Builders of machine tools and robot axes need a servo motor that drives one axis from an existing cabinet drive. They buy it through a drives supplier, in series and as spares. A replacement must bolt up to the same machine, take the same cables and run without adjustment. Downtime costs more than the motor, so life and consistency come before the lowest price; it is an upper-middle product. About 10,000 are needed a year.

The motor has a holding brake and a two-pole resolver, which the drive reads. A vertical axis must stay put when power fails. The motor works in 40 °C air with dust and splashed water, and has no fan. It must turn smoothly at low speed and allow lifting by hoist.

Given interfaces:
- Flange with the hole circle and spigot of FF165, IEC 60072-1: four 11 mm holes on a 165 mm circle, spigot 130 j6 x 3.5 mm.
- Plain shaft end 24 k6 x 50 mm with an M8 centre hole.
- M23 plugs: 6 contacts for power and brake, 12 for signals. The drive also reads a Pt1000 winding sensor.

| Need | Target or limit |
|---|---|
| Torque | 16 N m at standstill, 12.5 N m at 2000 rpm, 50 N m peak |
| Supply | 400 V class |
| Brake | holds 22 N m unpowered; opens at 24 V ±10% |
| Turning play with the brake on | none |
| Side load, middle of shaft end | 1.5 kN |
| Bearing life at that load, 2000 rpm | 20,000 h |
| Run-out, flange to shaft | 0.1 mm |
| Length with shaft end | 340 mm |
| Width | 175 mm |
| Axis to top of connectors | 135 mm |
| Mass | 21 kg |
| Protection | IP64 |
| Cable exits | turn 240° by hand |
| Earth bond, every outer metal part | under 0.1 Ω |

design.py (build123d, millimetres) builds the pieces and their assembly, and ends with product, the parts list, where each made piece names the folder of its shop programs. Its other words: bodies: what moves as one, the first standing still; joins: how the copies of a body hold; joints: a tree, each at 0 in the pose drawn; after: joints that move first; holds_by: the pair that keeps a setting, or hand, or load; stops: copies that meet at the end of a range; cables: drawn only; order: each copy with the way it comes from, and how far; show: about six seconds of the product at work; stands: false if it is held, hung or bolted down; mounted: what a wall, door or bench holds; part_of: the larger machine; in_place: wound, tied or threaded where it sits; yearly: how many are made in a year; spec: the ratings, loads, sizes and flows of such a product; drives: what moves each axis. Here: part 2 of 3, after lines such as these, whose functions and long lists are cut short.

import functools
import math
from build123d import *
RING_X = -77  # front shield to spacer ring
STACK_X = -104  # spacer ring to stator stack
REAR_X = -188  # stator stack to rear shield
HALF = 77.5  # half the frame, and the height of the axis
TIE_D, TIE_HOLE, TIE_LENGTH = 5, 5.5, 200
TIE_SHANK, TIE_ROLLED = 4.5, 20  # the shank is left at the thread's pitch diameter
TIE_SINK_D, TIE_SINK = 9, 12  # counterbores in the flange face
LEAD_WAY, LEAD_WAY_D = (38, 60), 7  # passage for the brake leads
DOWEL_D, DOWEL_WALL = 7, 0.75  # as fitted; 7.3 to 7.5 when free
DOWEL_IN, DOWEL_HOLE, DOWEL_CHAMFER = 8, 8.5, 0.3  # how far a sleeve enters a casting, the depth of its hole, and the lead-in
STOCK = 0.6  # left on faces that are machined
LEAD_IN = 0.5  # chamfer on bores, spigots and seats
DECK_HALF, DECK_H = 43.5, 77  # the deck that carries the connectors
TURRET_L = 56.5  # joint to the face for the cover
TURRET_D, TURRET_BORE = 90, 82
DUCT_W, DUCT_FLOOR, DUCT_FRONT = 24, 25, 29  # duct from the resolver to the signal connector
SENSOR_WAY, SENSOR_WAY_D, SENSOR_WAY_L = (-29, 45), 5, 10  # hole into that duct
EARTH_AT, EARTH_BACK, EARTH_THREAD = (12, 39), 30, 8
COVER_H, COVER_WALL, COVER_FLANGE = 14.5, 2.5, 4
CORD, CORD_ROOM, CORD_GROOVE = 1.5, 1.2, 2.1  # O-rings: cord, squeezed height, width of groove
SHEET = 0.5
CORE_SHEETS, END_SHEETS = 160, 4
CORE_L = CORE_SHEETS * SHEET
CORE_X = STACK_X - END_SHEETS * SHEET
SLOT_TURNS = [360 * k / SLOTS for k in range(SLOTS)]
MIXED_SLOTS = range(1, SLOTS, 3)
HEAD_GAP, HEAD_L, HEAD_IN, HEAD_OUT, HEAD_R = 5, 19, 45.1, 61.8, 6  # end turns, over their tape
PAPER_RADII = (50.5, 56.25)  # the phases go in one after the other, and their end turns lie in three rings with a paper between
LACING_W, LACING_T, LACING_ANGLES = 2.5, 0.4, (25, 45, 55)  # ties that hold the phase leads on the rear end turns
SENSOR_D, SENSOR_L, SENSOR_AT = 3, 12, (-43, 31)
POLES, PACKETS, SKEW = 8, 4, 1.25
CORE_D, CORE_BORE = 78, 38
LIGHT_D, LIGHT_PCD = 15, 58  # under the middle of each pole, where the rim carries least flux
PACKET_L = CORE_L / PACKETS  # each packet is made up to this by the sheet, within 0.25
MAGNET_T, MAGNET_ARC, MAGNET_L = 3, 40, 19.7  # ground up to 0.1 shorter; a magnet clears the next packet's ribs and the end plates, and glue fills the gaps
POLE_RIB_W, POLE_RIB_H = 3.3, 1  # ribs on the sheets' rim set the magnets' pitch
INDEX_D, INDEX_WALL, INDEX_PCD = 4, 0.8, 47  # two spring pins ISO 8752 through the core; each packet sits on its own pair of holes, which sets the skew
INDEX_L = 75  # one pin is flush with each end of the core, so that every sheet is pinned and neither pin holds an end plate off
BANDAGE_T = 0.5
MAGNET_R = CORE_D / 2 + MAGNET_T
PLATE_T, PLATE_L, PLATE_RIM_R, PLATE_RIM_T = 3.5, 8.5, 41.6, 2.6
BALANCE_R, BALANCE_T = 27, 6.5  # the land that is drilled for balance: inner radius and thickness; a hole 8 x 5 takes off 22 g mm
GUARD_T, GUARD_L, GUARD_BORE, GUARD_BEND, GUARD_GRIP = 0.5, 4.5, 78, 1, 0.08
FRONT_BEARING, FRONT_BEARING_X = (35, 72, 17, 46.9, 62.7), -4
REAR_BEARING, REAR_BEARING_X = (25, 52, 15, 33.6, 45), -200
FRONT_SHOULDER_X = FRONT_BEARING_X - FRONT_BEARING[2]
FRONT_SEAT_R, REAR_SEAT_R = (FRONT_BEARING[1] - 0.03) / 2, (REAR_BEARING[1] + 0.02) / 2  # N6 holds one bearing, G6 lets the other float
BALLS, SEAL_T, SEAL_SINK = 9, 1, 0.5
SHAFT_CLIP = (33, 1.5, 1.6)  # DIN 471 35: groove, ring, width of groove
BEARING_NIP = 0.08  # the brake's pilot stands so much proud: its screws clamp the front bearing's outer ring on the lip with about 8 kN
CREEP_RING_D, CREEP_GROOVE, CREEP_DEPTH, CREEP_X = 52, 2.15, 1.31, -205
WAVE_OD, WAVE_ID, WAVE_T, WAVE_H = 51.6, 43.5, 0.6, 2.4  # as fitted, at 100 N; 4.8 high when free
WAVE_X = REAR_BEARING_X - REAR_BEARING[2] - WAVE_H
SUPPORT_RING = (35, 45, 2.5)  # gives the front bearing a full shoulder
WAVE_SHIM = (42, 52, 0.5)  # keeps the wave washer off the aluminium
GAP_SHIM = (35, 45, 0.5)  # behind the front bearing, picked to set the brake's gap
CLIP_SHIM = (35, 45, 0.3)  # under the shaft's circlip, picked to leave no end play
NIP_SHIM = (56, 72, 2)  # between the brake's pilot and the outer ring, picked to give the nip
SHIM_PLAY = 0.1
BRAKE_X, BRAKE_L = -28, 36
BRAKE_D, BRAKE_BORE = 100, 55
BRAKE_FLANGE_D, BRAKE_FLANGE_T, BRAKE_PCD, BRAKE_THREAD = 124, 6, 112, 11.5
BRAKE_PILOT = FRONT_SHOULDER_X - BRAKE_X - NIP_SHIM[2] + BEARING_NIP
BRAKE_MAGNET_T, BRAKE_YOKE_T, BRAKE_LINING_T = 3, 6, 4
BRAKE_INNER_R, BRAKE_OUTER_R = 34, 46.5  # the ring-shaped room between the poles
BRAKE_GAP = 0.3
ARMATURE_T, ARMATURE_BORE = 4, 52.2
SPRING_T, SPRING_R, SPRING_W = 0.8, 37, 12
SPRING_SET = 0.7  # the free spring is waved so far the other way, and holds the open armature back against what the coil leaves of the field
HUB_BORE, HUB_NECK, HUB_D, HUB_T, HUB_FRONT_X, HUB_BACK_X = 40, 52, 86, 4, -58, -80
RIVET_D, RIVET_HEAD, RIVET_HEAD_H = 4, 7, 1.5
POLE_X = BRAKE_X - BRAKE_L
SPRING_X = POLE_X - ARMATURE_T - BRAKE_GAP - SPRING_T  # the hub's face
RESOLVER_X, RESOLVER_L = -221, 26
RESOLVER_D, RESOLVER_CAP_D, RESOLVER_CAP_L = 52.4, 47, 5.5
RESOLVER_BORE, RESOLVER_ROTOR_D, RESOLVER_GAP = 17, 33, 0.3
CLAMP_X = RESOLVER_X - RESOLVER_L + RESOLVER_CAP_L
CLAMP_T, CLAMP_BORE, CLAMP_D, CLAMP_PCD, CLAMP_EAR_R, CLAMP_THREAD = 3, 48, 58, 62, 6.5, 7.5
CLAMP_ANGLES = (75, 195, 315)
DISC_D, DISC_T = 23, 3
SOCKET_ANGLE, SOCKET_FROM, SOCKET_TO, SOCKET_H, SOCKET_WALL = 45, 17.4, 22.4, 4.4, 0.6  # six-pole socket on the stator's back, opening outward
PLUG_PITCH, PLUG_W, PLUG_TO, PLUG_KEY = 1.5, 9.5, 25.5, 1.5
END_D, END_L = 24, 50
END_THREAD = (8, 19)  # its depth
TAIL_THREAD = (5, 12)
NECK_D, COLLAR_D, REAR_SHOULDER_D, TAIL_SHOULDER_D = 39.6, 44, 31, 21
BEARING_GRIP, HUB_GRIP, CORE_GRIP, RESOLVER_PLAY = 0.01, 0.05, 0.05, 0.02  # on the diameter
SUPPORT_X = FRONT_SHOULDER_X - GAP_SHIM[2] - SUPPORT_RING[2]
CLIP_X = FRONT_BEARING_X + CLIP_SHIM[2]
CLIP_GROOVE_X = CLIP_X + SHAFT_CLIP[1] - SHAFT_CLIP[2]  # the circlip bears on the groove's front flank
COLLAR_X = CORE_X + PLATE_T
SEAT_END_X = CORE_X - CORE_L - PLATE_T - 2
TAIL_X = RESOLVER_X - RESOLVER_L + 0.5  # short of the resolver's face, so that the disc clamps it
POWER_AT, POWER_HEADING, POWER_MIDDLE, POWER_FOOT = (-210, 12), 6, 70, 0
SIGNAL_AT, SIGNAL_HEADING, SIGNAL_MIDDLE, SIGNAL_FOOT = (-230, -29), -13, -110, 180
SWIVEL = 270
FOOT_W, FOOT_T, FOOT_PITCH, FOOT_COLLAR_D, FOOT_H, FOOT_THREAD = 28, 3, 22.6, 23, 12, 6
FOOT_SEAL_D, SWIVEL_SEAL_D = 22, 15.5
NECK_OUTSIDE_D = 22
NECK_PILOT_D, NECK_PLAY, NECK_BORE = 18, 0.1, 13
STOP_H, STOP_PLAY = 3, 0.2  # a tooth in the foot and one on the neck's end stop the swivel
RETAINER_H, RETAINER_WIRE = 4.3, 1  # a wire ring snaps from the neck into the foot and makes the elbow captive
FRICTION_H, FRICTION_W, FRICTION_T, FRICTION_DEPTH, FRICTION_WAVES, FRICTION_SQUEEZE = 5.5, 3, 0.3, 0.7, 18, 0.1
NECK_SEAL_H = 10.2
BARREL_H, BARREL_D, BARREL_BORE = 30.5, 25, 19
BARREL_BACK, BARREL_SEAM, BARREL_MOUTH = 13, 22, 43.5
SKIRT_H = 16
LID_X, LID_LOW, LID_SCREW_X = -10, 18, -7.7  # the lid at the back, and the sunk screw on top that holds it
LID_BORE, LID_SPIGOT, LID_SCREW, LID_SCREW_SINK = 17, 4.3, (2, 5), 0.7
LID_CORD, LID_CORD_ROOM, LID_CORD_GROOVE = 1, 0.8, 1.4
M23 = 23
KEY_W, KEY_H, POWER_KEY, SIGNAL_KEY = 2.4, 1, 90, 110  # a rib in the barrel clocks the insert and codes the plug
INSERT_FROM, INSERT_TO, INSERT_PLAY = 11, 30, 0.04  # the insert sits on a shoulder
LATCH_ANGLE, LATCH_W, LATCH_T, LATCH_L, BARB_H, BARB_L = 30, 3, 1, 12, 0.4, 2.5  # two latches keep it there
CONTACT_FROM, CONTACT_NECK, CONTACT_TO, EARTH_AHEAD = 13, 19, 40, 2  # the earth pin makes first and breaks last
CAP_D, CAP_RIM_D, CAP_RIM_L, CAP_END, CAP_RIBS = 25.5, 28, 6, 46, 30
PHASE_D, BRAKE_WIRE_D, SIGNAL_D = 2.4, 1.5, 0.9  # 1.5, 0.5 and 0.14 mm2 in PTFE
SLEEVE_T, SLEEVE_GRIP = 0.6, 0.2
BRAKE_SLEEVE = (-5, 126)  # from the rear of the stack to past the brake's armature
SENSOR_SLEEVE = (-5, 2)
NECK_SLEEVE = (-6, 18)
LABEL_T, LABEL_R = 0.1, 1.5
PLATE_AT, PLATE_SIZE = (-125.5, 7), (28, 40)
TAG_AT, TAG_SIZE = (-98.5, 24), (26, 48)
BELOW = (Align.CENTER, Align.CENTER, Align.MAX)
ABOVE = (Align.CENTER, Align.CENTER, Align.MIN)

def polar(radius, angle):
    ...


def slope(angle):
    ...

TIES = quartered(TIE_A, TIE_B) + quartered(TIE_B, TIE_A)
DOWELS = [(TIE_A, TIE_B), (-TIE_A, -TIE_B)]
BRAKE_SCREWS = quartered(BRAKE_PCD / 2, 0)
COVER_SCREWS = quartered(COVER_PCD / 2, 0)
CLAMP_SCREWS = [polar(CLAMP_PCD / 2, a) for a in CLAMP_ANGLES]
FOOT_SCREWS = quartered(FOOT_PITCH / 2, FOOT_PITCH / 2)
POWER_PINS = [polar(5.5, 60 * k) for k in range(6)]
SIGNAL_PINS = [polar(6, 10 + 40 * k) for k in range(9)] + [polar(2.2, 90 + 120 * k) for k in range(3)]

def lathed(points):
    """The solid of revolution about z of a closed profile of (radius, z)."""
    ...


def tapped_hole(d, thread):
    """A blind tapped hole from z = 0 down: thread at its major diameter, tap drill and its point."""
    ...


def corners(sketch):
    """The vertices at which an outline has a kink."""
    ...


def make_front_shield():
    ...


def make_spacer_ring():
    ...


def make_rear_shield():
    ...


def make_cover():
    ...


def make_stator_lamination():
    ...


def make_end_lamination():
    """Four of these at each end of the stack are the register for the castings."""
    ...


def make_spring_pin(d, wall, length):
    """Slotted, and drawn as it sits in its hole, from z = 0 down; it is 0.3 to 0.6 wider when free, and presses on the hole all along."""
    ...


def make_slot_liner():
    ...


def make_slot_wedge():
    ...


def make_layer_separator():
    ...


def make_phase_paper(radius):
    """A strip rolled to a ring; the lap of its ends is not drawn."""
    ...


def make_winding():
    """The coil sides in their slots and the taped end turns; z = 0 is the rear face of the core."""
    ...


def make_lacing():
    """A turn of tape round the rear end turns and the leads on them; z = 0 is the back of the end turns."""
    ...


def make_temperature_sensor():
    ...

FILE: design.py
# ---------------------------------------------------------------- rotor

# The shaft's steps as (diameter, where the step ends), from each end to the collar
FRONT_STEPS = [(END_D + BEARING_GRIP, 0), (FRONT_BEARING[0] + BEARING_GRIP, SUPPORT_X), (NECK_D, HUB_FRONT_X + 1), (HUB_BORE + HUB_GRIP, HUB_BACK_X)]
REAR_STEPS = [(RESOLVER_BORE - RESOLVER_PLAY, RESOLVER_X), (TAIL_SHOULDER_D, REAR_BEARING_X - REAR_BEARING[2] - 1), (REAR_BEARING[0] + BEARING_GRIP, REAR_BEARING_X),
              (REAR_SHOULDER_D, SEAT_END_X), (CORE_BORE + CORE_GRIP, COLLAR_X)]


def stepped(start, steps, way):
    """(radius, z) along a row of steps, each with a chamfer where it begins; the last point is on the collar."""
    points, z = [], start
    for (d, end), below in zip([*steps, (COLLAR_D, None)], [0, *[d for d, _ in steps]]):
        edge = min(LEAD_IN * (2 if not below else 1), (d - below) / 2)
        points += [(d / 2 - edge, z)] * (d / 2 - edge > below / 2 + 1e-6) + [(d / 2, z + way * edge)]
        if end is not None:
            points.append((d / 2, z := end))
    return points


CENTRE_D = {8: 11, 5: 7}  # mouths of the 60 degree centres


def make_shaft():
    with BuildPart() as shaft:
        add(lathed([(0, END_L), *stepped(END_L, FRONT_STEPS, -1), *stepped(TAIL_X, REAR_STEPS, 1)[::-1], (0, TAIL_X)]))
        with BuildSketch(Plane.XZ):
            with Locations((SHAFT_CLIP[0] / 2, CLIP_GROOVE_X)):
                Rectangle(2, SHAFT_CLIP[2], align=(Align.MIN, Align.MIN))
        revolve(axis=Axis.Z, mode=Mode.SUBTRACT)
        for place, (d, thread) in ((Location((0, 0, END_L)), END_THREAD), (Location((0, 0, TAIL_X), (180, 0, 0)), TAIL_THREAD)):
            with Locations(place):
                add(tapped_hole(d, thread), mode=Mode.SUBTRACT)
                Cone(0, CENTRE_D[d] / 2, CENTRE_D[d] / 2 / slope(30), align=BELOW, mode=Mode.SUBTRACT)
    return shaft.part


def packet_turn(packet):
    """Each packet is turned on by one pole and one step of the skew."""
    return 360 * packet / POLES + SKEW * (packet - (PACKETS - 1) / 2)


INDEX_ANGLES = (180 / POLES, 180 / POLES + 180)
INDEX_HOLES = [polar(INDEX_PCD / 2, a - packet_turn(k)) for a in INDEX_ANGLES for k in range(PACKETS)]


def rotor_outline():
    with BuildSketch() as rim:
        Circle(CORE_D / 2)
        with PolarLocations(CORE_D / 2, POLES, 180 / POLES):
            RectangleRounded(2 * POLE_RIB_H, POLE_RIB_W, 0.3)
    return rim.sketch


def make_rotor_lamination():
    with BuildPart() as sheet:
        with BuildSketch():
            add(rotor_outline())
            Circle(CORE_BORE / 2, mode=Mode.SUBTRACT)
            with PolarLocations(LIGHT_PCD / 2, POLES):
                Circle(LIGHT_D / 2, mode=Mode.SUBTRACT)
            with Locations(*INDEX_HOLES):
                Circle(INDEX_D / 2, mode=Mode.SUBTRACT)
        extrude(amount=SHEET)
    return sheet.part


def make_magnet():
    with BuildPart() as magnet:
        with BuildSketch(Plane.XZ.rotated((0, 0, -MAGNET_ARC / 2))):
            with Locations((CORE_D / 2, 0)):
                Rectangle(MAGNET_T, MAGNET_L, align=(Align.MIN, Align.MIN))
        revolve(axis=Axis.Z, revolution_arc=MAGNET_ARC)
    return magnet.part


PLATE_OUTSIDE = [(PLATE_RIM_R - 0.4, PLATE_L), (PLATE_RIM_R, PLATE_L - 0.4), (PLATE_RIM_R, PLATE_T), (MAGNET_R, PLATE_T - 1), (MAGNET_R, 0)]
PLATE_BORE = [(CORE_BORE / 2 + LEAD_IN, PLATE_T), (CORE_BORE / 2, PLATE_T - LEAD_IN), (CORE_BORE / 2, 0)]
PLATE_DISH = [(PLATE_RIM_R - PLATE_RIM_T, PLATE_L), (PLATE_RIM_R - PLATE_RIM_T - 0.2, BALANCE_T + 0.6), (PLATE_RIM_R - PLATE_RIM_T - 0.8, BALANCE_T), (BALANCE_R, BALANCE_T),
              (BALANCE_R - 3.5, PLATE_T)]


def make_end_plate():
    """L section: the disc holds the magnets in, the rim carries the edge of the bandage, and the land inside the rim lies open to the balancing drill."""
    with BuildPart() as plate:
        with BuildSketch(Plane.XZ):
            Polygon(*PLATE_BORE, *PLATE_OUTSIDE[::-1], *PLATE_DISH, align=None)
        revolve(axis=Axis.Z)
    return plate.part


def make_bandage():
    edge = [(MAGNET_R, PLATE_T - 1), (PLATE_RIM_R, PLATE_T), (PLATE_RIM_R, PLATE_L - 1.5)]
    inside = [(r, -z) for r, z in edge[::-1]] + [(r, CORE_L + z) for r, z in edge]
    with BuildPart() as bandage:
        with BuildSketch(Plane.XZ):
            Polygon(*inside, *[(r + BANDAGE_T, z) for r, z in inside[::-1]], align=None)
        revolve(axis=Axis.Z)
    return bandage.part


GUARD_R = PLATE_RIM_R + BANDAGE_T - GUARD_GRIP / 2


def make_bandage_ring():
    """Drawn from sheet and shrunk over the bandage's edge; z = 0 is the inside of its lip."""
    with BuildPart() as ring:
        with BuildSketch(Plane.XZ) as section:
            Polygon((GUARD_BORE / 2, 0), (GUARD_R, 0), (GUARD_R, -GUARD_L), (GUARD_R + GUARD_T, -GUARD_L), (GUARD_R + GUARD_T, GUARD_T), (GUARD_BORE / 2, GUARD_T), align=None)
            fillet(section.vertices().sort_by_distance((GUARD_R, 0))[0], GUARD_BEND)
            fillet(section.vertices().sort_by_distance((GUARD_R + GUARD_T, GUARD_T))[0], GUARD_BEND + GUARD_T)
        revolve(axis=Axis.Z)
    return ring.part


# ---------------------------------------------------------------- bearings and their rings

def tube(bore, outside, low, high, edge=0.0):
    with BuildPart() as ring:
        with BuildSketch(Plane.XZ) as section:
            with Locations((bore / 2, low)):
                Rectangle((outside - bore) / 2, high - low, align=(Align.MIN, Align.MIN))
            if edge:
                chamfer(section.vertices(), edge)
        revolve(axis=Axis.Z)
    return ring.part


def ball_track(bearing):
    """Radius of the balls' circle, and of a ball."""
    return (bearing[0] + bearing[1]) / 4, 0.15 * (bearing[1] - bearing[0])


def make_inner_ring(bearing):
    bore, _, width, shoulder, _ = bearing
    track, ball = ball_track(bearing)
    with BuildPart() as ring:
        add(tube(bore, shoulder, 0, width, LEAD_IN))
        with Locations((0, 0, width / 2)):
            Torus(track, ball + 0.02, mode=Mode.SUBTRACT)
    return ring.part


def make_outer_ring(bearing):
    """With its balls and their cage."""
    _, outside, width, _, recess = bearing
    track, ball = ball_track(bearing)
    with BuildPart() as ring:
        add(tube(recess, outside, 0, width, LEAD_IN))
        add(tube(2 * track - 2.5, 2 * track + 2.5, width / 2 - 1, width / 2 + 1))
        with Locations((0, 0, width / 2)):
            with PolarLocations(track, BALLS):
                Sphere(ball, rotation=(0, 90, 0))
    return ring.part


def make_bearing_seal(bearing):
    return tube(bearing[3] + 0.04, bearing[4], 0, SEAL_T)


def make_shaft_circlip():
    inner, lug, band, hole, gap = SHAFT_CLIP[0] / 2, 5.6, 3.9, 2.5, 5
    with BuildPart() as ring:
        with BuildSketch() as flat:
            with Locations((0, 0.2 * band)):
                Circle(inner + 0.8 * band)
            with Locations((-gap, -0.6 * inner), (gap, -0.6 * inner)):
                Rectangle(gap, inner + lug, align=(Align.CENTER, Align.MAX))
            Circle(inner + lug, mode=Mode.INTERSECT)
            Circle(inner, mode=Mode.SUBTRACT)
            Rectangle(gap, inner + 2 * lug, align=(Align.CENTER, Align.MAX), mode=Mode.SUBTRACT)
            fillet(flat.vertices(), 0.15 * band)
            down = math.sqrt((inner + lug - hole) ** 2 - gap**2)
            with Locations((-gap, -down), (gap, -down)):
                Circle(hole / 2, mode=Mode.SUBTRACT)  # for the pliers
        extrude(amount=SHAFT_CLIP[1])
    return ring.part


def waved_ring(bore, outside, sheet, lift):
    """A ring with three waves; a crest lies at +x and the troughs on z = 0."""
    def rim(r):
        return Edge.make_spline([(*polar(r, a), lift / 2 * (1 + math.cos(math.radians(3 * a)))) for a in range(0, 360, 10)], periodic=True)
    with BuildPart() as ring:
        extrude(Face.make_surface_from_curves(rim(bore / 2), rim(outside / 2)), amount=sheet, dir=(0, 0, 1))
    return ring.part


def make_wave_washer():
    return waved_ring(WAVE_ID, WAVE_OD, WAVE_T, WAVE_H - WAVE_T)


def make_shim(size):
    bore, outside, thickness = size
    return tube(bore + SHIM_PLAY, outside - SHIM_PLAY, 0, thickness)


def make_o_ring(bore, cord=CORD):
    with BuildPart() as ring:
        Torus((bore + cord) / 2, cord / 2)
    return ring.part


# ---------------------------------------------------------------- brake; z = 0 of the fixed parts is the mounting face

BRAKE_YOKE_Z = -BRAKE_FLANGE_T - BRAKE_MAGNET_T
BRAKE_COIL_Z = BRAKE_YOKE_Z - BRAKE_YOKE_T
BRAKE_LEAD_ANGLE = math.degrees(math.atan2(LEAD_WAY[1], LEAD_WAY[0]))
BRAKE_LEAD_Z, BRAKE_LEAD_D = BRAKE_COIL_Z - 3, 4.5
HUB_RIVETS = [polar(SPRING_R, 60 + 120 * k) for k in range(3)]
ARMATURE_RIVETS = [polar(SPRING_R, 120 * k) for k in range(3)]


def make_brake_inner_pole():
    """Its pilot centres the brake in the bearing's seat, and is that bearing's cap."""
    pilot = FRONT_SEAT_R - 0.02
    with BuildPart() as pole:
        with BuildSketch(Plane.XZ):
            Polygon((BRAKE_BORE / 2, BRAKE_PILOT), (pilot - LEAD_IN, BRAKE_PILOT), (pilot, BRAKE_PILOT - LEAD_IN), (pilot, 0), (BRAKE_FLANGE_D / 2, 0),
                    (BRAKE_FLANGE_D / 2, -BRAKE_FLANGE_T), (BRAKE_INNER_R, -BRAKE_FLANGE_T), (BRAKE_INNER_R, -BRAKE_L), (BRAKE_BORE / 2, -BRAKE_L), align=None)
        revolve(axis=Axis.Z)
        with Locations(*BRAKE_SCREWS):
            Hole(TIE_HOLE / 2)
    return pole.part


def make_brake_magnet():
    return tube(2 * BRAKE_INNER_R + 8, BRAKE_D - 2, BRAKE_YOKE_Z, -BRAKE_FLANGE_T)


def make_brake_outer_pole():
    with BuildPart() as pole:
        with BuildSketch(Plane.XZ):
            Polygon((BRAKE_INNER_R + 1, BRAKE_YOKE_Z), (BRAKE_D / 2, BRAKE_YOKE_Z), (BRAKE_D / 2, -BRAKE_L), (BRAKE_OUTER_R, -BRAKE_L), (BRAKE_OUTER_R, BRAKE_COIL_Z),
                    (BRAKE_INNER_R + 1, BRAKE_COIL_Z), align=None)
        revolve(axis=Axis.Z)
        with BuildSketch(Plane((0, 0, BRAKE_LEAD_Z), z_dir=(*polar(1, BRAKE_LEAD_ANGLE), 0))):
            Circle(BRAKE_LEAD_D / 2)
        extrude(amount=BRAKE_D, mode=Mode.SUBTRACT)
    return pole.part


def make_brake_coil():
    return tube(2 * BRAKE_INNER_R, 2 * BRAKE_OUTER_R, -BRAKE_L + BRAKE_LINING_T, BRAKE_COIL_Z, 1)


def make_brake_lining():
    return tube(2 * BRAKE_INNER_R, 2 * BRAKE_OUTER_R, -BRAKE_L, -BRAKE_L + BRAKE_LINING_T)


def make_brake_armature():
    """z = 0 is its back; the hub's rivet heads lie in its three holes."""
    with BuildPart() as armature:
        add(tube(ARMATURE_BORE, BRAKE_D, 0, ARMATURE_T))
        with Locations(*HUB_RIVETS):
            Hole(RIVET_HEAD / 2 + 0.3)
        with Locations(*[(x, y, ARMATURE_T) for x, y in ARMATURE_RIVETS]):
            CounterBoreHole(RIVET_D / 2, RIVET_HEAD / 2, RIVET_HEAD_H + 0.5)
    return armature.part


def make_brake_spring():
    """A preset ring, riveted in turn to hub and armature, drawn as the closed brake waves it; the open brake presses it flat."""
    with BuildPart() as spring:
        add(waved_ring(2 * SPRING_R - SPRING_W, 2 * SPRING_R + SPRING_W, SPRING_T, BRAKE_GAP))
        with Locations(*HUB_RIVETS, *ARMATURE_RIVETS):
            Hole(RIVET_D / 2)
    return spring.part


def make_brake_hub():
    """z = 0 is the face that carries the spring."""
    front, back = HUB_FRONT_X - SPRING_X, HUB_BACK_X - SPRING_X
    with BuildPart() as hub:
        with BuildSketch(Plane.XZ):
            Polygon((HUB_BORE / 2, front), (HUB_NECK / 2, front), (HUB_NECK / 2, 0), (HUB_D / 2, 0), (HUB_D / 2, -HUB_T), (HUB_NECK / 2, -HUB_T), (HUB_NECK / 2, back),
                    (HUB_BORE / 2 + LEAD_IN, back), (HUB_BORE / 2, back + LEAD_IN), align=None)
        revolve(axis=Axis.Z)
        with Locations(*ARMATURE_RIVETS):
            Hole(RIVET_HEAD / 2 + 0.3)
        with Locations(*[Location((x, y, -HUB_T), (180, 0, 0)) for x, y in HUB_RIVETS]):
            CounterBoreHole(RIVET_D / 2, RIVET_HEAD / 2, RIVET_HEAD_H + 0.5)
    return hub.part


def make_brake_rivet():
    """As set; z = 0 is the face of the head that lies on the spring."""
    grip = SPRING_T + ARMATURE_T - RIVET_HEAD_H - 0.5
    with BuildPart() as rivet:
        Cylinder(RIVET_HEAD / 2, RIVET_HEAD_H, align=ABOVE)
        Cylinder(RIVET_D / 2, grip, align=BELOW)
        with Locations((0, 0, -grip)):
            Cylinder(RIVET_HEAD / 2 - 0.3, RIVET_HEAD_H, align=BELOW)
    return rivet.part


# ---------------------------------------------------------------- resolver; z = 0 is its front face

def make_resolver_stator():
    with BuildPart() as stator:
        add(tube(RESOLVER_ROTOR_D + 2 * RESOLVER_GAP, RESOLVER_CAP_D, -RESOLVER_L, 0, LEAD_IN))
        add(tube(RESOLVER_CAP_D - 2, RESOLVER_D, RESOLVER_CAP_L - RESOLVER_L, -RESOLVER_CAP_L, 0.3))
    return stator.part


def make_resolver_rotor():
    return tube(RESOLVER_BORE, RESOLVER_ROTOR_D, -RESOLVER_L, 0, 0.3)


def plug_section():
    """Seen along x, with the key off the middle."""
    with BuildSketch(Plane.YZ.offset(SOCKET_FROM + SOCKET_WALL)) as section:
        with Locations((0, -SOCKET_H / 2)):
            Rectangle(PLUG_W, SOCKET_H - 2 * SOCKET_WALL)
        with Locations((PLUG_PITCH, -SOCKET_H + SOCKET_WALL)):
            Rectangle(PLUG_KEY, 2 * SOCKET_WALL)
    return section.sketch


def make_resolver_socket():
    """z = 0 is the stator's back, and x points outward."""
    with BuildPart() as socket:
        with Locations((SOCKET_FROM, 0, 0)):
            Box(SOCKET_TO - SOCKET_FROM, PLUG_W + 2 * SOCKET_WALL, SOCKET_H, align=(Align.MIN, Align.CENTER, Align.MAX))
        extrude(plug_section(), amount=PLUG_TO, dir=(1, 0, 0), mode=Mode.SUBTRACT)
    return socket.part


def make_resolver_plug():
    with BuildPart() as plug:
        extrude(plug_section(), amount=PLUG_TO - SOCKET_FROM - SOCKET_WALL, dir=(1, 0, 0))
        with BuildSketch(Plane.YZ.offset(PLUG_TO)):
            with Locations((0, -SOCKET_H / 2)):
                with GridLocations(PLUG_PITCH, 0, 6, 1):
                    Circle(SIGNAL_D / 2 + 0.05)
        extrude(amount=-2, mode=Mode.SUBTRACT)
    return plug.part


CLAMP_HOLE, DISC_HOLE = 3.4, 5.5


def make_clamp_ring():
    """Holds the resolver's stator where it was turned to: each ear is a strap clamp, with its screw between stator and ledge."""
    with BuildPart() as ring:
        with BuildSketch() as flat:
            Circle(CLAMP_D / 2)
            with PolarLocations(CLAMP_PCD / 2 - 3, 3):
                SlotCenterToCenter(6, 2 * CLAMP_EAR_R)
            fillet(corners(flat.sketch_local), 2)
            Circle(CLAMP_BORE / 2, mode=Mode.SUBTRACT)
            with PolarLocations(CLAMP_PCD / 2, 3):
                Circle(CLAMP_HOLE / 2, mode=Mode.SUBTRACT)
        extrude(amount=CLAMP_T)
    return ring.part


def make_clamp_disc():
    with BuildPart() as disc:
        with BuildSketch():
            Circle(DISC_D / 2)
            Circle(DISC_HOLE / 2, mode=Mode.SUBTRACT)
        extrude(amount=DISC_T)
    return disc.part


# ---------------------------------------------------------------- M23 connectors; z is the swivel's axis from the deck up, x the way the mouth points

BARREL = Plane.YZ.shift_origin((0, 0, BARREL_H))
STOP_ARC = (360 - SWIVEL) / 2
STOP_ANGLE = POWER_FOOT - POWER_MIDDLE + 180  # in the middle of the range the neck's tooth stands opposite the foot's
NECK_R, FOOT_BORE_R = NECK_PILOT_D / 2, (NECK_PILOT_D + NECK_PLAY) / 2
FRICTION_R = NECK_R - FRICTION_DEPTH


def stop_tooth(inner, outer, low, high, angle):
    with BuildPart() as tooth:
        with BuildSketch(Plane.XZ.rotated((0, 0, angle - STOP_ARC / 2))):
            with Locations((inner, low)):
                Rectangle(outer - inner, high - low, align=(Align.MIN, Align.MIN))
        revolve(axis=Axis.Z, revolution_arc=STOP_ARC)
    return tooth.part


def ring_groove(inner, outer, middle, width):
    return tube(2 * inner, 2 * outer, middle - width / 2, middle + width / 2)


def make_connector_foot():
    with BuildPart() as foot:
        with BuildSketch():
            RectangleRounded(FOOT_W, FOOT_W, 2.7)
        extrude(amount=FOOT_T)
        Cylinder(FOOT_COLLAR_D / 2, FOOT_H, align=ABOVE)
        add(lathed([(0, 0), (FOOT_BORE_R, 0), (FOOT_BORE_R, FOOT_H - 1), (FOOT_BORE_R + LEAD_IN, FOOT_H), (0, FOOT_H)]), mode=Mode.SUBTRACT)
        add(stop_tooth(NECK_BORE / 2 + 0.3, FOOT_BORE_R + 1, 0, STOP_H - STOP_PLAY, 0))
        add(ring_groove(NECK_R, FOOT_BORE_R + RETAINER_WIRE / 2, RETAINER_H, RETAINER_WIRE + 0.04), mode=Mode.SUBTRACT)
        add(tube(FOOT_SEAL_D, FOOT_SEAL_D + 2 * CORD_GROOVE, 0, CORD_ROOM), mode=Mode.SUBTRACT)
        with Locations(*FOOT_SCREWS):
            Hole(1.6)
    return foot.part


def make_swivel_retainer():
    """Open, so that it closes into the neck's deep groove while the elbow is pushed home."""
    with BuildPart() as ring:
        with BuildSketch(Plane.XZ):
            with Locations((FOOT_BORE_R, 0)):
                Circle(RETAINER_WIRE / 2)
        revolve(axis=Axis.Z, revolution_arc=330)
    return ring.part


def make_friction_ring():
    """A split tolerance ring, drawn at its free height: the foot presses each wave down."""
    pitch, crest = 354 / FRICTION_WAVES, FOOT_BORE_R + FRICTION_SQUEEZE - FRICTION_T
    wave = ((0, FRICTION_R), (0.1, FRICTION_R), (0.4, crest), (0.6, crest), (0.9, FRICTION_R))
    inside = [(r, pitch * (k + share)) for k in range(FRICTION_WAVES) for share, r in wave[bool(k):]] + [(FRICTION_R, pitch * FRICTION_WAVES)]
    with BuildPart() as ring:
        with BuildSketch():
            Polygon(*[polar(r + FRICTION_T, a) for r, a in inside], *[polar(r, a) for r, a in inside[::-1]], align=None)
        extrude(amount=FRICTION_W)
    return ring.part


def elbow_body(start, end, low):
    """The barrel with the skirt under it, between two planes across the barrel; its upright edges are rounded."""
    with BuildPart() as body:
        with BuildSketch(BARREL.offset(start)):
            Circle(BARREL_D / 2)
            Rectangle(BARREL_D, BARREL_H - low, align=(Align.CENTER, Align.MAX))
        extrude(amount=end - start)
        with BuildSketch(Plane.XY.offset(SKIRT_H - 1)):
            with Locations((BARREL_BACK, 0)):
                RectangleRounded(4 * BARREL_BACK, BARREL_D + 0.4, 7)
        extrude(amount=BARREL_H, mode=Mode.INTERSECT)
    return body.part


def key_section(angle, play=0.0):
    with BuildSketch() as key:
        with PolarLocations(BARREL_BORE / 2, 1, angle):
            Rectangle(2 * KEY_H + play, KEY_W + play)
    return key.sketch


LID_SCREW_TOP = BARREL_H + BARREL_D / 2 - LID_SCREW_SINK
LID_SEAL_D = LID_BORE + 0.5


def make_connector_elbow(key, fluted):
    radius = BARREL_D / 2
    with BuildPart() as elbow:
        add(elbow_body(LID_X, NECK_OUTSIDE_D / 2 + 0.5, SKIRT_H))
        with BuildSketch(BARREL):
            Circle(radius)
        extrude(amount=BARREL_SEAM)
        with BuildSketch(BARREL):
            Circle(M23 / 2)
        extrude(amount=BARREL_MOUTH)
        with BuildSketch(Plane.XZ):
            Polygon((0, FOOT_H + 1), (NECK_OUTSIDE_D / 2, FOOT_H + 1), (BARREL_SEAM - 1, BARREL_H - radius + 1), (BARREL_SEAM - 1, BARREL_H), (0, BARREL_H), align=None)
        extrude(amount=5, both=True)  # gusset under the barrel
        with Locations((0, 0, FOOT_H)):
            Cylinder(NECK_OUTSIDE_D / 2, SKIRT_H - FOOT_H, align=ABOVE)
        if fluted:
            with BuildSketch(BARREL.offset(LID_X + 2.5)):
                with Locations(*[polar(radius + 0.3, 90 + side * a) for side in (-1, 1) for a in (38, 56, 74, 92)]):
                    Circle(1.1)
            extrude(amount=BARREL_SEAM - LID_X - 5.5, mode=Mode.SUBTRACT)

        # the neck with its stop and its three grooves
        add(tube(NECK_BORE, NECK_PILOT_D, STOP_H, FOOT_H))
        add(stop_tooth(NECK_BORE / 2, NECK_R, STOP_PLAY, STOP_H, STOP_ANGLE))
        for floor, middle, width in ((NECK_R - RETAINER_WIRE, RETAINER_H, RETAINER_WIRE + 0.04), (FRICTION_R, FRICTION_H + FRICTION_W / 2, FRICTION_W + 0.1),
                                     (FOOT_BORE_R - CORD_ROOM, NECK_SEAL_H, CORD_GROOVE)):
            add(ring_groove(floor, NECK_R + 1, middle, width), mode=Mode.SUBTRACT)

        # the way for the leads, open at the back, and the insert's seat with the groove for its latches and the key
        Cylinder(NECK_BORE / 2, BARREL_H, align=ABOVE, mode=Mode.SUBTRACT)
        seal, bore, barb = LID_SEAL_D / 2 + LID_CORD_GROOVE - 0.2, BARREL_BORE / 2, INSERT_FROM + BARB_L + 0.02
        with Locations(BARREL):
            add(lathed([(0, LID_X), (seal, LID_X), (seal, LID_X + LID_CORD_ROOM), (LID_BORE / 2, LID_X + LID_CORD_ROOM), (LID_BORE / 2, INSERT_FROM), (bore + BARB_H, INSERT_FROM),
                        (bore + BARB_H, barb), (bore, barb), (bore, BARREL_MOUTH - 1), (bore + LEAD_IN, BARREL_MOUTH), (0, BARREL_MOUTH)]), mode=Mode.SUBTRACT)
        with BuildSketch(BARREL.offset(INSERT_FROM)):
            add(key_section(key))
        extrude(amount=BARREL_MOUTH - INSERT_FROM - 1)
        with Locations((LID_SCREW_X, 0, BARREL_H + radius)):
            Hole(LID_SCREW[0] / 2, radius)
    return elbow.part


def make_connector_lid():
    """Shuts the elbow once the contacts are in; the screw's tip stands in a hole of its spigot."""
    with BuildPart() as lid:
        add(elbow_body(-BARREL_BACK, LID_X, LID_LOW))
        with Locations(BARREL):
            add(tube(LID_BORE - 3.4, LID_BORE - 0.04, LID_X, LID_X + LID_SPIGOT))
        with Locations((LID_SCREW_X, 0, BARREL_H + LID_BORE / 2)):
            Hole(LID_SCREW[0] / 2 + 0.02, LID_BORE / 2)
    return lid.part


def make_insert(pins, d, key):
    """Built along z from its back, like its contacts; each crimp barrel lies in a chamber of its own."""
    r = (BARREL_BORE - INSERT_PLAY) / 2
    with BuildPart() as insert:
        add(lathed([(0, 0), (r - 0.3, 0), (r, 0.3), (r, INSERT_TO - INSERT_FROM), (0, INSERT_TO - INSERT_FROM)]))
        extrude(key_section(key, INSERT_PLAY), amount=INSERT_TO - INSERT_FROM, mode=Mode.SUBTRACT)
        with Locations(*[Location((x, y, 0), (180, 0, 0)) for x, y in pins]):
            CounterBoreHole(d / 2, 0.8 * d, CONTACT_NECK - INSERT_FROM)
        with BuildSketch():
            with PolarLocations(r, 2, LATCH_ANGLE):
                Rectangle(2 * (LATCH_T + BARB_H + 0.1), LATCH_W + 1)
                Rectangle(2 * LATCH_T, LATCH_W, mode=Mode.SUBTRACT)
        extrude(amount=LATCH_L, mode=Mode.SUBTRACT)
        arc = math.degrees((LATCH_W - 0.4) / r)
        for angle in (LATCH_ANGLE, LATCH_ANGLE + 180):
            with BuildSketch(Plane.XZ.rotated((0, 0, angle - arc / 2))):
                Polygon((r - 0.5, 0.5), (r, 0.5), (r + BARB_H, BARB_L - 0.5), (r + BARB_H, BARB_L), (r - 0.5, BARB_L), align=None)
            revolve(axis=Axis.Z, revolution_arc=arc)
    return insert.part


def make_contact(d, ahead=0):
    """A pin from z = 0 up, with its crimp barrel below; its retaining spring is not drawn."""
    with BuildPart() as contact:
        Cylinder(d / 2, CONTACT_TO + ahead - CONTACT_NECK, align=ABOVE)
        fillet(contact.edges().sort_by(Axis.Z)[-1], 0.4 * d)
        Cylinder(0.8 * d, CONTACT_NECK - CONTACT_FROM, align=BELOW)
    return contact.part


def make_dust_cap():
    """Along z from its mouth."""
    length = CAP_END - BARREL_SEAM - 1
    with BuildPart() as cap:
        Cylinder(CAP_D / 2, length, align=ABOVE)
        with BuildSketch(Plane.XY.offset(length - CAP_RIM_L)):
            Circle(CAP_RIM_D / 2)
            with PolarLocations(CAP_RIM_D / 2 + 0.2, CAP_RIBS, 180 / CAP_RIBS):
                Circle(0.8, mode=Mode.SUBTRACT)
        extrude(amount=CAP_RIM_L)
        add(tube(CAP_D - 9, CAP_D - 3, length - 0.6, length), mode=Mode.SUBTRACT)
        add(tube(CAP_D - 16, CAP_D - 14, length - 0.3, length), mode=Mode.SUBTRACT)
        Cylinder(M23 / 2, BARREL_MOUTH - BARREL_SEAM - 1, align=ABOVE, mode=Mode.SUBTRACT)
    return cap.part


# ---------------------------------------------------------------- screws, lug, sleeving and labels

SCREW_HEADS = {3: (5.5, 2.5), 4: (7, 3), 5: (8.5, 4)}  # ISO 4762: head and key


def make_screw(d, length):
    head, key = SCREW_HEADS[d]
    with BuildPart() as screw:
        add(lathed([(0, -length), (0.38 * d, -length), (d / 2, -length + 0.12 * d), (d / 2, 0), (head / 2, 0), (head / 2, 0.9 * d), (0.45 * head, d), (0, d)]))
        with BuildSketch(Plane.XY.offset(d)):
            RegularPolygon(key / 2, 6, major_radius=False)
        extrude(amount=-0.55 * d, mode=Mode.SUBTRACT)
    return screw.part


TIE_HEAD_D, TIE_KEY = SCREW_HEADS[TIE_D]
TIE_SOCKET = 2.8
TIE_HEAD = [(TIE_SHANK / 2, -0.3), (TIE_SHANK / 2 + 0.3, 0), (TIE_HEAD_D / 2, 0), (TIE_HEAD_D / 2, TIE_D - LEAD_IN), (TIE_HEAD_D / 2 - LEAD_IN, TIE_D), (0, TIE_D)]

def make_tie_screw():
    """Class 8.8, longer than any stock screw; its head is that of ISO 4762."""
    end = TIE_ROLLED - TIE_LENGTH
    with BuildPart() as screw:
        add(lathed([(0, -TIE_LENGTH), (TIE_D / 2 - LEAD_IN, -TIE_LENGTH), (TIE_D / 2, LEAD_IN - TIE_LENGTH), (TIE_D / 2, end), (TIE_SHANK / 2, end), *TIE_HEAD]))
        with BuildSketch(Plane.XY.offset(TIE_D)):
            RegularPolygon(TIE_KEY / 2, 6, major_radius=False)
        extrude(amount=-TIE_SOCKET, mode=Mode.SUBTRACT)
    return screw.part


def make_set_screw(d, length):
    with BuildPart() as screw:
        add(lathed([(0, -length), (0.38 * d, -length), (d / 2, -length + 0.12 * d), (d / 2, 0), (0, 0)]))
        with BuildSketch():
            RegularPolygon(0.225 * d, 6, major_radius=False)
        extrude(amount=-0.65 * d, mode=Mode.SUBTRACT)
    return screw.part


EARTH_T, EARTH_BARREL, EARTH_NECK, EARTH_CRIMP = 0.75, 3.3, 6.2, 4.8


def make_earth_lug():
    with BuildPart() as lug:
        with BuildSketch():
            Circle(4)
            Rectangle(EARTH_NECK + STOCK, 0.85 * EARTH_BARREL, align=(Align.MIN, Align.CENTER))
            Circle(2.15, mode=Mode.SUBTRACT)
        extrude(amount=EARTH_T)
        with BuildSketch(Plane.YZ.offset(EARTH_NECK)):
            with Locations((0, EARTH_BARREL / 2)):
                Circle(EARTH_BARREL / 2)
                Circle(EARTH_BARREL / 2 - EARTH_T, mode=Mode.SUBTRACT)
        extrude(amount=EARTH_CRIMP)
    return lug.part


LOCK_D, LOCK_T, LOCK_W = 7.6, 0.9, 1.5  # DIN 127 B for M4, pressed flat


def make_lock_washer():
    with BuildPart() as washer:
        add(tube(LOCK_D - 2 * LOCK_W, LOCK_D, 0, LOCK_T))
        with Locations(Location((LOCK_D / 2, 0, LOCK_T / 2), (30, 0, 0))):
            Box(LOCK_D / 2, 0.3, 4 * LOCK_T, mode=Mode.SUBTRACT)
    return washer.part


def make_sleeve(hole, low, high):
    return tube(hole + SLEEVE_GRIP - 2 * SLEEVE_T, hole + SLEEVE_GRIP, low, high)


def label(size):
    with BuildPart() as film:
        with BuildSketch():
            RectangleRounded(*size, LABEL_R)
        extrude(amount=LABEL_T)
    return film.part


def make_rating_plate():
    return label(PLATE_SIZE)


def make_stock_label():
    return label(TAG_SIZE)


# ---------------------------------------------------------------- assembly

def axial(x, y=0.0, z=0.0, turn=0.0, back=False):
    """A place at x, offset y and z from the axis; the piece's z points to the shaft end, or to the rear."""
    return Location(Plane((x, y, HALF + z), x_dir=(0, 1, 0), z_dir=(1, 0, 0))) * Rot(0, 0, turn) * Rot(180 * back, 0, 0)


def seated(at, heading):
    return Location((*at, HALF + DECK_H), (0, 0, heading))


def in_barrel(at, heading, x, pin=(0, 0)):
    return seated(at, heading) * Location(BARREL.offset(x)) * Pos(*pin)


CORE_BACK_X = CORE_X - CORE_L
HEAD_BACK_X = CORE_BACK_X - HEAD_GAP - HEAD_L
COVER_X = REAR_X - TURRET_L
EARTH_X = REAR_X - EARTH_BACK
POWER, SIGNAL = (POWER_AT, POWER_HEADING), (SIGNAL_AT, SIGNAL_HEADING)
EARTH_PIN = POWER_PINS[2]
FEET = [seated(POWER_AT, POWER_FOOT), seated(SIGNAL_AT, SIGNAL_FOOT)]

if __name__ == "__main__":
    stator_sheet, end_sheet, rotor_sheet = make_stator_lamination(), make_end_lamination(), make_rotor_lamination()
    liner, wedge, magnet, plate, guard = make_slot_liner(), make_slot_wedge(), make_magnet(), make_end_plate(), make_bandage_ring()
    separator, lacing, inner_paper, outer_paper = make_layer_separator(), make_lacing(), *map(make_phase_paper, PAPER_RADII)
    stack_dowel, ring_dowel = (make_spring_pin(DOWEL_D, DOWEL_WALL, length + 2 * DOWEL_IN) for length in (STACK_X - REAR_X, 0))
    index_pin = make_spring_pin(INDEX_D, INDEX_WALL, INDEX_L)
    seal, rivet, foot, cap = make_bearing_seal(FRONT_BEARING), make_brake_rivet(), make_connector_foot(), make_dust_cap()
    rear_seal, foot_seal, neck_seal = make_bearing_seal(REAR_BEARING), make_o_ring(FOOT_SEAL_D), make_o_ring(SWIVEL_SEAL_D)
    retainer, friction_ring, lid, lid_seal, lid_screw = make_swivel_retainer(), make_friction_ring(), make_connector_lid(), make_o_ring(LID_SEAL_D, LID_CORD), make_set_screw(*LID_SCREW)
    power_pin, signal_pin, neck_sleeve = make_contact(2), make_contact(1), make_sleeve(NECK_BORE, *NECK_SLEEVE)
    tie, brake_screw, cover_screw, small_screw = make_tie_screw(), make_screw(5, 16), make_screw(4, 12), make_screw(3, 8)
    rear_bearing_x = REAR_BEARING_X - REAR_BEARING[2]
    assembly = Compound(children=[
        axial(0) * make_front_shield(),  # Front shield-1
        axial(RING_X) * make_spacer_ring(),  # Spacer ring-1
        axial(REAR_X) * make_rear_shield(),  # Rear shield-1
        axial(COVER_X, back=True) * make_cover(),  # Resolver cover-1
        *[axial(-TIE_SINK, *p) * tie for p in TIES],  # Tie screw
        *[axial(STACK_X + DOWEL_IN, *p) * stack_dowel for p in DOWELS],  # Stack dowel
        *[axial(RING_X + DOWEL_IN, *p) * ring_dowel for p in DOWELS],  # Ring dowel
        *[axial(COVER_X - COVER_FLANGE, *p, back=True) * cover_screw for p in COVER_SCREWS],  # Cover screw
        axial(COVER_X + CORD_ROOM / 2) * make_o_ring(TURRET_BORE),  # Cover seal-1

        *[axial(x - SHEET * (k + 1)) * end_sheet for x in (STACK_X, CORE_BACK_X) for k in range(END_SHEETS)],  # End lamination
        *[axial(CORE_X - SHEET * (k + 1)) * stator_sheet for k in range(CORE_SHEETS)],  # Stator lamination
        *[axial(CORE_BACK_X, turn=a) * liner for a in SLOT_TURNS],  # Slot liner
        *[axial(CORE_BACK_X, turn=a) * wedge for a in SLOT_TURNS],  # Slot wedge
        *[axial(CORE_BACK_X, turn=SLOT_TURNS[k]) * separator for k in MIXED_SLOTS],  # Layer separator
        axial(CORE_BACK_X) * make_winding(),  # Winding-1
        *[axial(x) * inner_paper for x in (CORE_X + HEAD_GAP, HEAD_BACK_X)],  # Inner phase paper
        *[axial(x) * outer_paper for x in (CORE_X + HEAD_GAP, HEAD_BACK_X)],  # Outer phase paper
        *[axial(HEAD_BACK_X, turn=a) * lacing for a in LACING_ANGLES],  # Lead lacing
        axial(HEAD_BACK_X, *SENSOR_AT) * make_temperature_sensor(),  # Temperature sensor-1
        axial(REAR_X, *LEAD_WAY) * make_sleeve(LEAD_WAY_D, *BRAKE_SLEEVE),  # Brake lead sleeve-1
        axial(REAR_X - DUCT_FRONT, *SENSOR_WAY) * make_sleeve(SENSOR_WAY_D, *SENSOR_SLEEVE),  # Sensor lead sleeve-1
        axial(EARTH_X, *EARTH_AT, turn=180) * make_earth_lug(),  # Earth lug-1
        axial(EARTH_X + EARTH_T, *EARTH_AT) * make_lock_washer(),  # Earth lock washer-1
        axial(EARTH_X + EARTH_T + LOCK_T, *EARTH_AT) * make_screw(4, 8),  # Earth screw-1

        axial(0) * make_shaft(),  # Shaft-1
        *[axial(CORE_X - SHEET * (k + 1), turn=packet_turn(k * PACKETS // CORE_SHEETS)) * rotor_sheet for k in range(CORE_SHEETS)],  # Rotor lamination
        *[axial(x, *polar(INDEX_PCD / 2, a), turn=a) * index_pin for x, a in zip((CORE_X, CORE_BACK_X + INDEX_L), INDEX_ANGLES)],  # Index pin
        *[axial(CORE_X - PACKET_L * (k + 0.5) - MAGNET_L / 2, turn=360 * n / POLES + packet_turn(k)) * magnet for k in range(PACKETS) for n in range(POLES)],  # Rotor magnet
        axial(CORE_X) * plate,  # Rotor end plate-1
        axial(CORE_BACK_X, back=True) * plate,  # Rotor end plate-2
        axial(CORE_BACK_X) * make_bandage(),  # Bandage-1
        axial(CORE_X + PLATE_L) * guard,  # Bandage ring-1
        axial(CORE_BACK_X - PLATE_L, back=True) * guard,  # Bandage ring-2

        axial(FRONT_SHOULDER_X) * make_inner_ring(FRONT_BEARING),  # Front bearing inner ring-1
        axial(FRONT_SHOULDER_X) * make_outer_ring(FRONT_BEARING),  # Front bearing outer ring-1
        *[axial(x) * seal for x in (FRONT_BEARING_X - SEAL_SINK - SEAL_T, FRONT_SHOULDER_X + SEAL_SINK)],  # Front bearing seal
        axial(SUPPORT_X) * make_shim(SUPPORT_RING),  # Support ring-1
        axial(FRONT_SHOULDER_X - GAP_SHIM[2]) * make_shim(GAP_SHIM),  # Brake gap shim-1
        axial(FRONT_BEARING_X) * make_shim(CLIP_SHIM),  # Circlip shim-1
        axial(CLIP_X) * make_shaft_circlip(),  # Shaft circlip-1
        axial(FRONT_SHOULDER_X - NIP_SHIM[2] + BEARING_NIP / 2) * make_shim(NIP_SHIM),  # Bearing clamp shim-1
        axial(rear_bearing_x) * make_inner_ring(REAR_BEARING),  # Rear bearing inner ring-1
        axial(rear_bearing_x) * make_outer_ring(REAR_BEARING),  # Rear bearing outer ring-1
        *[axial(x) * rear_seal for x in (REAR_BEARING_X - SEAL_SINK - SEAL_T, rear_bearing_x + SEAL_SINK)],  # Rear bearing seal
        axial(WAVE_X) * make_wave_washer(),  # Wave washer-1
        axial(WAVE_X - WAVE_SHIM[2]) * make_shim(WAVE_SHIM),  # Wave washer shim-1
        axial(CREEP_X) * make_o_ring(CREEP_RING_D),  # Bearing O-ring-1

        axial(BRAKE_X) * make_brake_inner_pole(),  # Brake inner pole-1
        axial(BRAKE_X) * make_brake_magnet(),  # Brake magnet-1
        axial(BRAKE_X) * make_brake_outer_pole(),  # Brake outer pole-1
        axial(BRAKE_X) * make_brake_coil(),  # Brake coil-1
        axial(BRAKE_X) * make_brake_lining(),  # Brake lining-1
        *[axial(BRAKE_X - BRAKE_FLANGE_T, *p, back=True) * brake_screw for p in BRAKE_SCREWS],  # Brake screw
        axial(SPRING_X) * make_brake_hub(),  # Brake hub-1
        axial(SPRING_X) * make_brake_spring(),  # Brake spring-1
        axial(POLE_X - ARMATURE_T) * make_brake_armature(),  # Brake armature-1
        *[axial(SPRING_X + SPRING_T, *p) * rivet for p in HUB_RIVETS],  # Hub rivet
        *[axial(SPRING_X + BRAKE_GAP, *p, back=True) * rivet for p in ARMATURE_RIVETS],  # Armature rivet

        axial(RESOLVER_X) * make_resolver_stator(),  # Resolver stator-1
        axial(RESOLVER_X) * make_resolver_rotor(),  # Resolver rotor-1
        axial(RESOLVER_X - RESOLVER_L, turn=SOCKET_ANGLE) * make_resolver_socket(),  # Resolver socket-1
        axial(RESOLVER_X - RESOLVER_L, turn=SOCKET_ANGLE) * make_resolver_plug(),  # Resolver plug-1
        axial(CLAMP_X, turn=CLAMP_ANGLES[0], back=True) * make_clamp_ring(),  # Clamp ring-1
        *[axial(CLAMP_X - CLAMP_T, *p, back=True) * small_screw for p in CLAMP_SCREWS],  # Clamp screw
        axial(RESOLVER_X - RESOLVER_L, back=True) * make_clamp_disc(),  # Clamp disc-1
        axial(RESOLVER_X - RESOLVER_L - DISC_T, back=True) * make_screw(5, 12),  # Tail screw-1

        *[place * foot for place in FEET],  # Connector foot
        *[place * Pos(0, 0, CORD_ROOM / 2) * foot_seal for place in FEET],  # Foot seal
        *[place * Pos(*p, FOOT_T) * small_screw for place in FEET for p in FOOT_SCREWS],  # Foot screw
        *[place * Pos(0, 0, RETAINER_H) * retainer for place in FEET],  # Swivel retainer
        seated(*POWER) * make_connector_elbow(POWER_KEY, fluted=True),  # Connector elbow-1
        seated(*SIGNAL) * make_connector_elbow(SIGNAL_KEY, fluted=False),  # Signal elbow-1
        *[seated(*c) * Pos(0, 0, FRICTION_H) * friction_ring for c in (POWER, SIGNAL)],  # Friction ring
        *[seated(*c) * Pos(0, 0, NECK_SEAL_H) * neck_seal for c in (POWER, SIGNAL)],  # Swivel seal
        *[seated(*c) * neck_sleeve for c in (POWER, SIGNAL)],  # Neck sleeve
        *[seated(*c) * lid for c in (POWER, SIGNAL)],  # Connector lid
        *[in_barrel(*c, LID_X + LID_CORD_ROOM / 2) * lid_seal for c in (POWER, SIGNAL)],  # Lid seal
        *[seated(*c) * Pos(LID_SCREW_X, 0, LID_SCREW_TOP) * lid_screw for c in (POWER, SIGNAL)],  # Lid screw
        in_barrel(*POWER, INSERT_FROM) * make_insert(POWER_PINS, 2, POWER_KEY),  # Power insert-1
        *[in_barrel(*POWER, CONTACT_NECK, p) * power_pin for p in POWER_PINS if p != EARTH_PIN],  # Power contact
        in_barrel(*POWER, CONTACT_NECK, EARTH_PIN) * make_contact(2, EARTH_AHEAD),  # Earth contact-1
        in_barrel(*SIGNAL, INSERT_FROM) * make_insert(SIGNAL_PINS, 1, SIGNAL_KEY),  # Signal insert-1
        *[in_barrel(*SIGNAL, CONTACT_NECK, p) * signal_pin for p in SIGNAL_PINS],  # Signal contact
        *[in_barrel(*c, BARREL_SEAM + 1) * cap for c in (POWER, SIGNAL)],  # Dust cap

        Pos(*PLATE_AT, 2 * HALF) * make_rating_plate(),  # Rating plate-1
        Pos(*TAG_AT, 2 * HALF) * make_stock_label(),  # Stock label-1
    ])


# ---------------------------------------------------------------- leads

# The leads are left long while the motor is closed, drawn up taut through the deck, and only then cut and crimped, 10 to 20 longer than their run to the insert.
# So each contact can be turned behind the elbow's open back and clicked into its insert. The spare goes back down the neck and lies in bows,
# behind the end turns and in the duct, out of the rotor's reach; these also give the length that a swivel's twist takes up.
# The resolver's leads have no bows: they slide in the duct until their plug is put on.
UP, DOWN, FORWARD, REARWARD, NEAR, FAR = [0, 0, 1], [0, 0, -1], [1, 0, 0], [-1, 0, 0], [0, -1, 0], [0, 1, 0]
NECK_SPREAD = 0.7  # the leads stand closer in the neck than in the insert
PHASE_X, PHASE_PITCH = HEAD_BACK_X - PHASE_D / 2, 2.5  # the phases lie side by side on the back of the end turns
PHASE_FROM, PHASE_STAGGER, PHASE_TO = -20, 10, 57  # angles up from the far side
PHASE_BOW_X, PHASE_BOW_R = PHASE_X - 0.3, 7.5
PHASE_BOW, PHASE_BOW_STEP = (10.5, 53), (4, 2)  # centre of the innermost phase's bow, and the step to the next
EARTH_BOW_Y, EARTH_BOW_R = -4, 10
BRAKE_BEND, BRAKE_BOW = 6, 3
BUNDLE = 1.1  # pitch of the signal leads side by side
RESOLVER_BOW_R, RESOLVER_BOW_X, DUCT_ANGLE = 34, -251.5, 134  # even pulled straight, these leads stay outside the rotor's radius
SENSOR_BOW_X, SENSOR_BEND = HEAD_BACK_X - 3, 3.5


def off_axis(x, y, z):
    return [x, y, HALF + z]


def circling(x, radius, angle, sense):
    """A point on a circle about the axis, and the way along it."""
    return (x, *polar(radius, angle)), (0, *polar(1, angle + 90 * sense))


def under_neck(connector, pin):
    """x and y at which a contact's lead stands in the swivel's neck."""
    at, heading = connector
    return tuple(Vector(*at) + (Vector(*polar(pin[0], heading + 90)) - Vector(*polar(pin[1], heading))) * NECK_SPREAD)[:2]


def lead(d, colour, points, connector, body, pin):
    """Along the points, then up the neck to a contact's crimp barrel."""
    at, heading = connector
    ahead, foot = Vector(*polar(1, heading)), under_neck(connector, pin)
    crimp = Vector(*at, DECK_H + BARREL_H + pin[1]) + ahead * CONTACT_FROM + Vector(*polar(pin[0], heading + 90))
    fixed = [*points, ((*foot, DECK_H + NECK_SLEEVE[0]), UP)]
    turning = [((*foot, DECK_H + BARREL_H - CONTACT_FROM), UP), (crimp, ahead)]
    return {"d": d, "finish": f"{colour} plastic", "through": [[on, off_axis(*p), list(way)] for on, row in (("frame", fixed), (body, turning)) for p, way in row]}


def phase_lead(colour, place, pin):
    """Out of the end turns, along their back under the lacing, round its bow and up to the neck."""
    r, start = (HEAD_IN + HEAD_OUT) / 2 + PHASE_PITCH * (place - 1), PHASE_FROM + PHASE_STAGGER * place
    root, way = circling(HEAD_BACK_X + 0.5, r, start, 1)
    x = PHASE_BOW_X - PHASE_PITCH * (place == 1)  # the middle bow lies behind the others
    y, z = (first + step * place for first, step in zip(PHASE_BOW, PHASE_BOW_STEP))
    points = [(root, (Vector(way) + Vector(REARWARD) / 3).normalized()), circling(PHASE_X, r, start + 15, 1), circling(PHASE_X, r, PHASE_TO, 1),
              ((x, y, z - PHASE_BOW_R), NEAR), ((x, y - PHASE_BOW_R, z), UP)]
    return lead(PHASE_D, colour, points, POWER, "power elbow", pin)


def earth_lead(pin):
    """From the lug round its bow, behind the phases."""
    x, (y, z) = EARTH_X + EARTH_BARREL / 2, EARTH_AT
    points = [((x, y - EARTH_NECK - EARTH_CRIMP, z), NEAR), ((x, EARTH_BOW_Y - EARTH_BOW_R, z + EARTH_BOW_R), UP), ((x, EARTH_BOW_Y, z + 2 * EARTH_BOW_R), FAR)]
    return lead(PHASE_D, "green", points, POWER, "power elbow", pin)


def brake_lead(colour, side, pin):
    """Out of the coil, through the stack's corner and in a bow over the end turns."""
    out, (y, z), (neck_x, neck_y) = (0, *polar(1, BRAKE_LEAD_ANGLE)), LEAD_WAY, under_neck(POWER, pin)
    x, z = BRAKE_X + BRAKE_LEAD_Z, z + side
    points = [((x + side, *polar(BRAKE_OUTER_R, BRAKE_LEAD_ANGLE)), out), ((x + side, *polar(BRAKE_D / 2 + 8, BRAKE_LEAD_ANGLE)), out), ((x - 13, y, z), REARWARD),
              ((neck_x - BRAKE_BOW + BRAKE_BEND, y, z), REARWARD), ((neck_x - BRAKE_BOW, y - BRAKE_BEND, z + 1), NEAR), ((neck_x, neck_y + 8, z + 3), NEAR)]
    return lead(BRAKE_WIRE_D, colour, points, POWER, "power elbow", pin)


def resolver_lead(k, colour, pin):
    """Out of the plug, a quarter of the way round under the cover, and up the duct."""
    across, over = BUNDLE * (k % 3 - 1), BUNDLE * (k // 3)
    x, r, angle = RESOLVER_BOW_X - across, RESOLVER_BOW_R + over, DUCT_ANGLE + math.degrees(across / RESOLVER_BOW_R)
    y, z = polar(r + 2, angle)
    root = Vector(*polar(PLUG_TO - 2, SOCKET_ANGLE)) + Vector(*polar(PLUG_PITCH * (2.5 - k), SOCKET_ANGLE + 90))
    mouth, out, plug_x = root + Vector(*polar(3, SOCKET_ANGLE)), (0, *polar(1, SOCKET_ANGLE)), RESOLVER_X - RESOLVER_L - SOCKET_H / 2
    points = [((plug_x, root.X, root.Y), out), ((plug_x, mouth.X, mouth.Y), out), circling(x, r - 1, SOCKET_ANGLE + 25, 1), circling(x, r, DUCT_ANGLE - 10, 1),
              ((COVER_X - 2, *polar(r, angle)), FORWARD), ((CLAMP_X + 3, y, z), FORWARD), ((SIGNAL_AT[0] - 2 - over, y, z + 8), UP)]
    return lead(SIGNAL_D, colour, points, SIGNAL, "signal elbow", pin)


def sensor_lead(side, pin):
    """From the end turns, along their back and into the duct, where it hangs in a bow."""
    (y, z), (way_y, way_z), apart = SENSOR_AT, SENSOR_WAY, side * BUNDLE / 2
    x = REAR_X - DUCT_FRONT + SENSOR_SLEEVE[0] - apart
    points = [((HEAD_BACK_X, y - apart, z + apart), REARWARD), ((SENSOR_BOW_X, (y + way_y) / 2 - apart, (z + way_z) / 2 + apart), (0, *polar(1, 45))),
              ((SENSOR_BOW_X - 4, way_y - apart, way_z + apart), REARWARD), ((x, way_y - apart, way_z), REARWARD),
              ((x - SENSOR_BEND, way_y - apart, way_z - SENSOR_BEND), DOWN), ((x - SENSOR_BEND, way_y - apart - 2 * SENSOR_BEND, way_z - SENSOR_BEND), UP)]
    return lead(SIGNAL_D, "white", points, SIGNAL, "signal elbow", pin)


# ---------------------------------------------------------------- product

def copies(name, last, first=1):
    return [f"{name}-{k}" for k in range(first, last + 1)]


def put(names, way, travel):
    return {"put": [names] if isinstance(names, str) else names, "from": way, "travel": travel}


def made(folder, material, finish, **more):
    return {"folder": folder, "material": material, "finish": finish, **more}


def unit(name, material, finish, grams, **more):
    return {"bought": name, "material": material, "finish": finish, "grams": grams, **more}


def thread(male, d, pitch, start, end):
    return {"male": male, "d": d, "pitch": pitch, "from": list(start), "to": list(end)}


BRAKE = "permanent-magnet holding brake 22 N m, 24 V 0.9 A, 100 x 36, field assembly"
ARMATURE = f"armature hub with flat spring, preset by {SPRING_SET}, for a permanent-magnet brake 22 N m, bore 40 H6"
RESOLVER = "frameless resolver size 21, 2 poles, ratio 0.5, bore 17"
BEARING_6207 = "deep-groove ball bearing 6207-2RS C3, 35 x 72 x 17, FKM seals, grease for 150 C"
BEARING_6205 = "deep-groove ball bearing 6205-2RS C3, 25 x 52 x 15, FKM seals, grease for 150 C"
POWER_INSERT = "M23 power connector insert, keyed, with 5 crimp pins and a leading earth pin, 630 V 30 A"
SIGNAL_INSERT = "M23 signal connector insert, keyed, coding 20 degrees, with 12 crimp pins, 160 V 7 A"
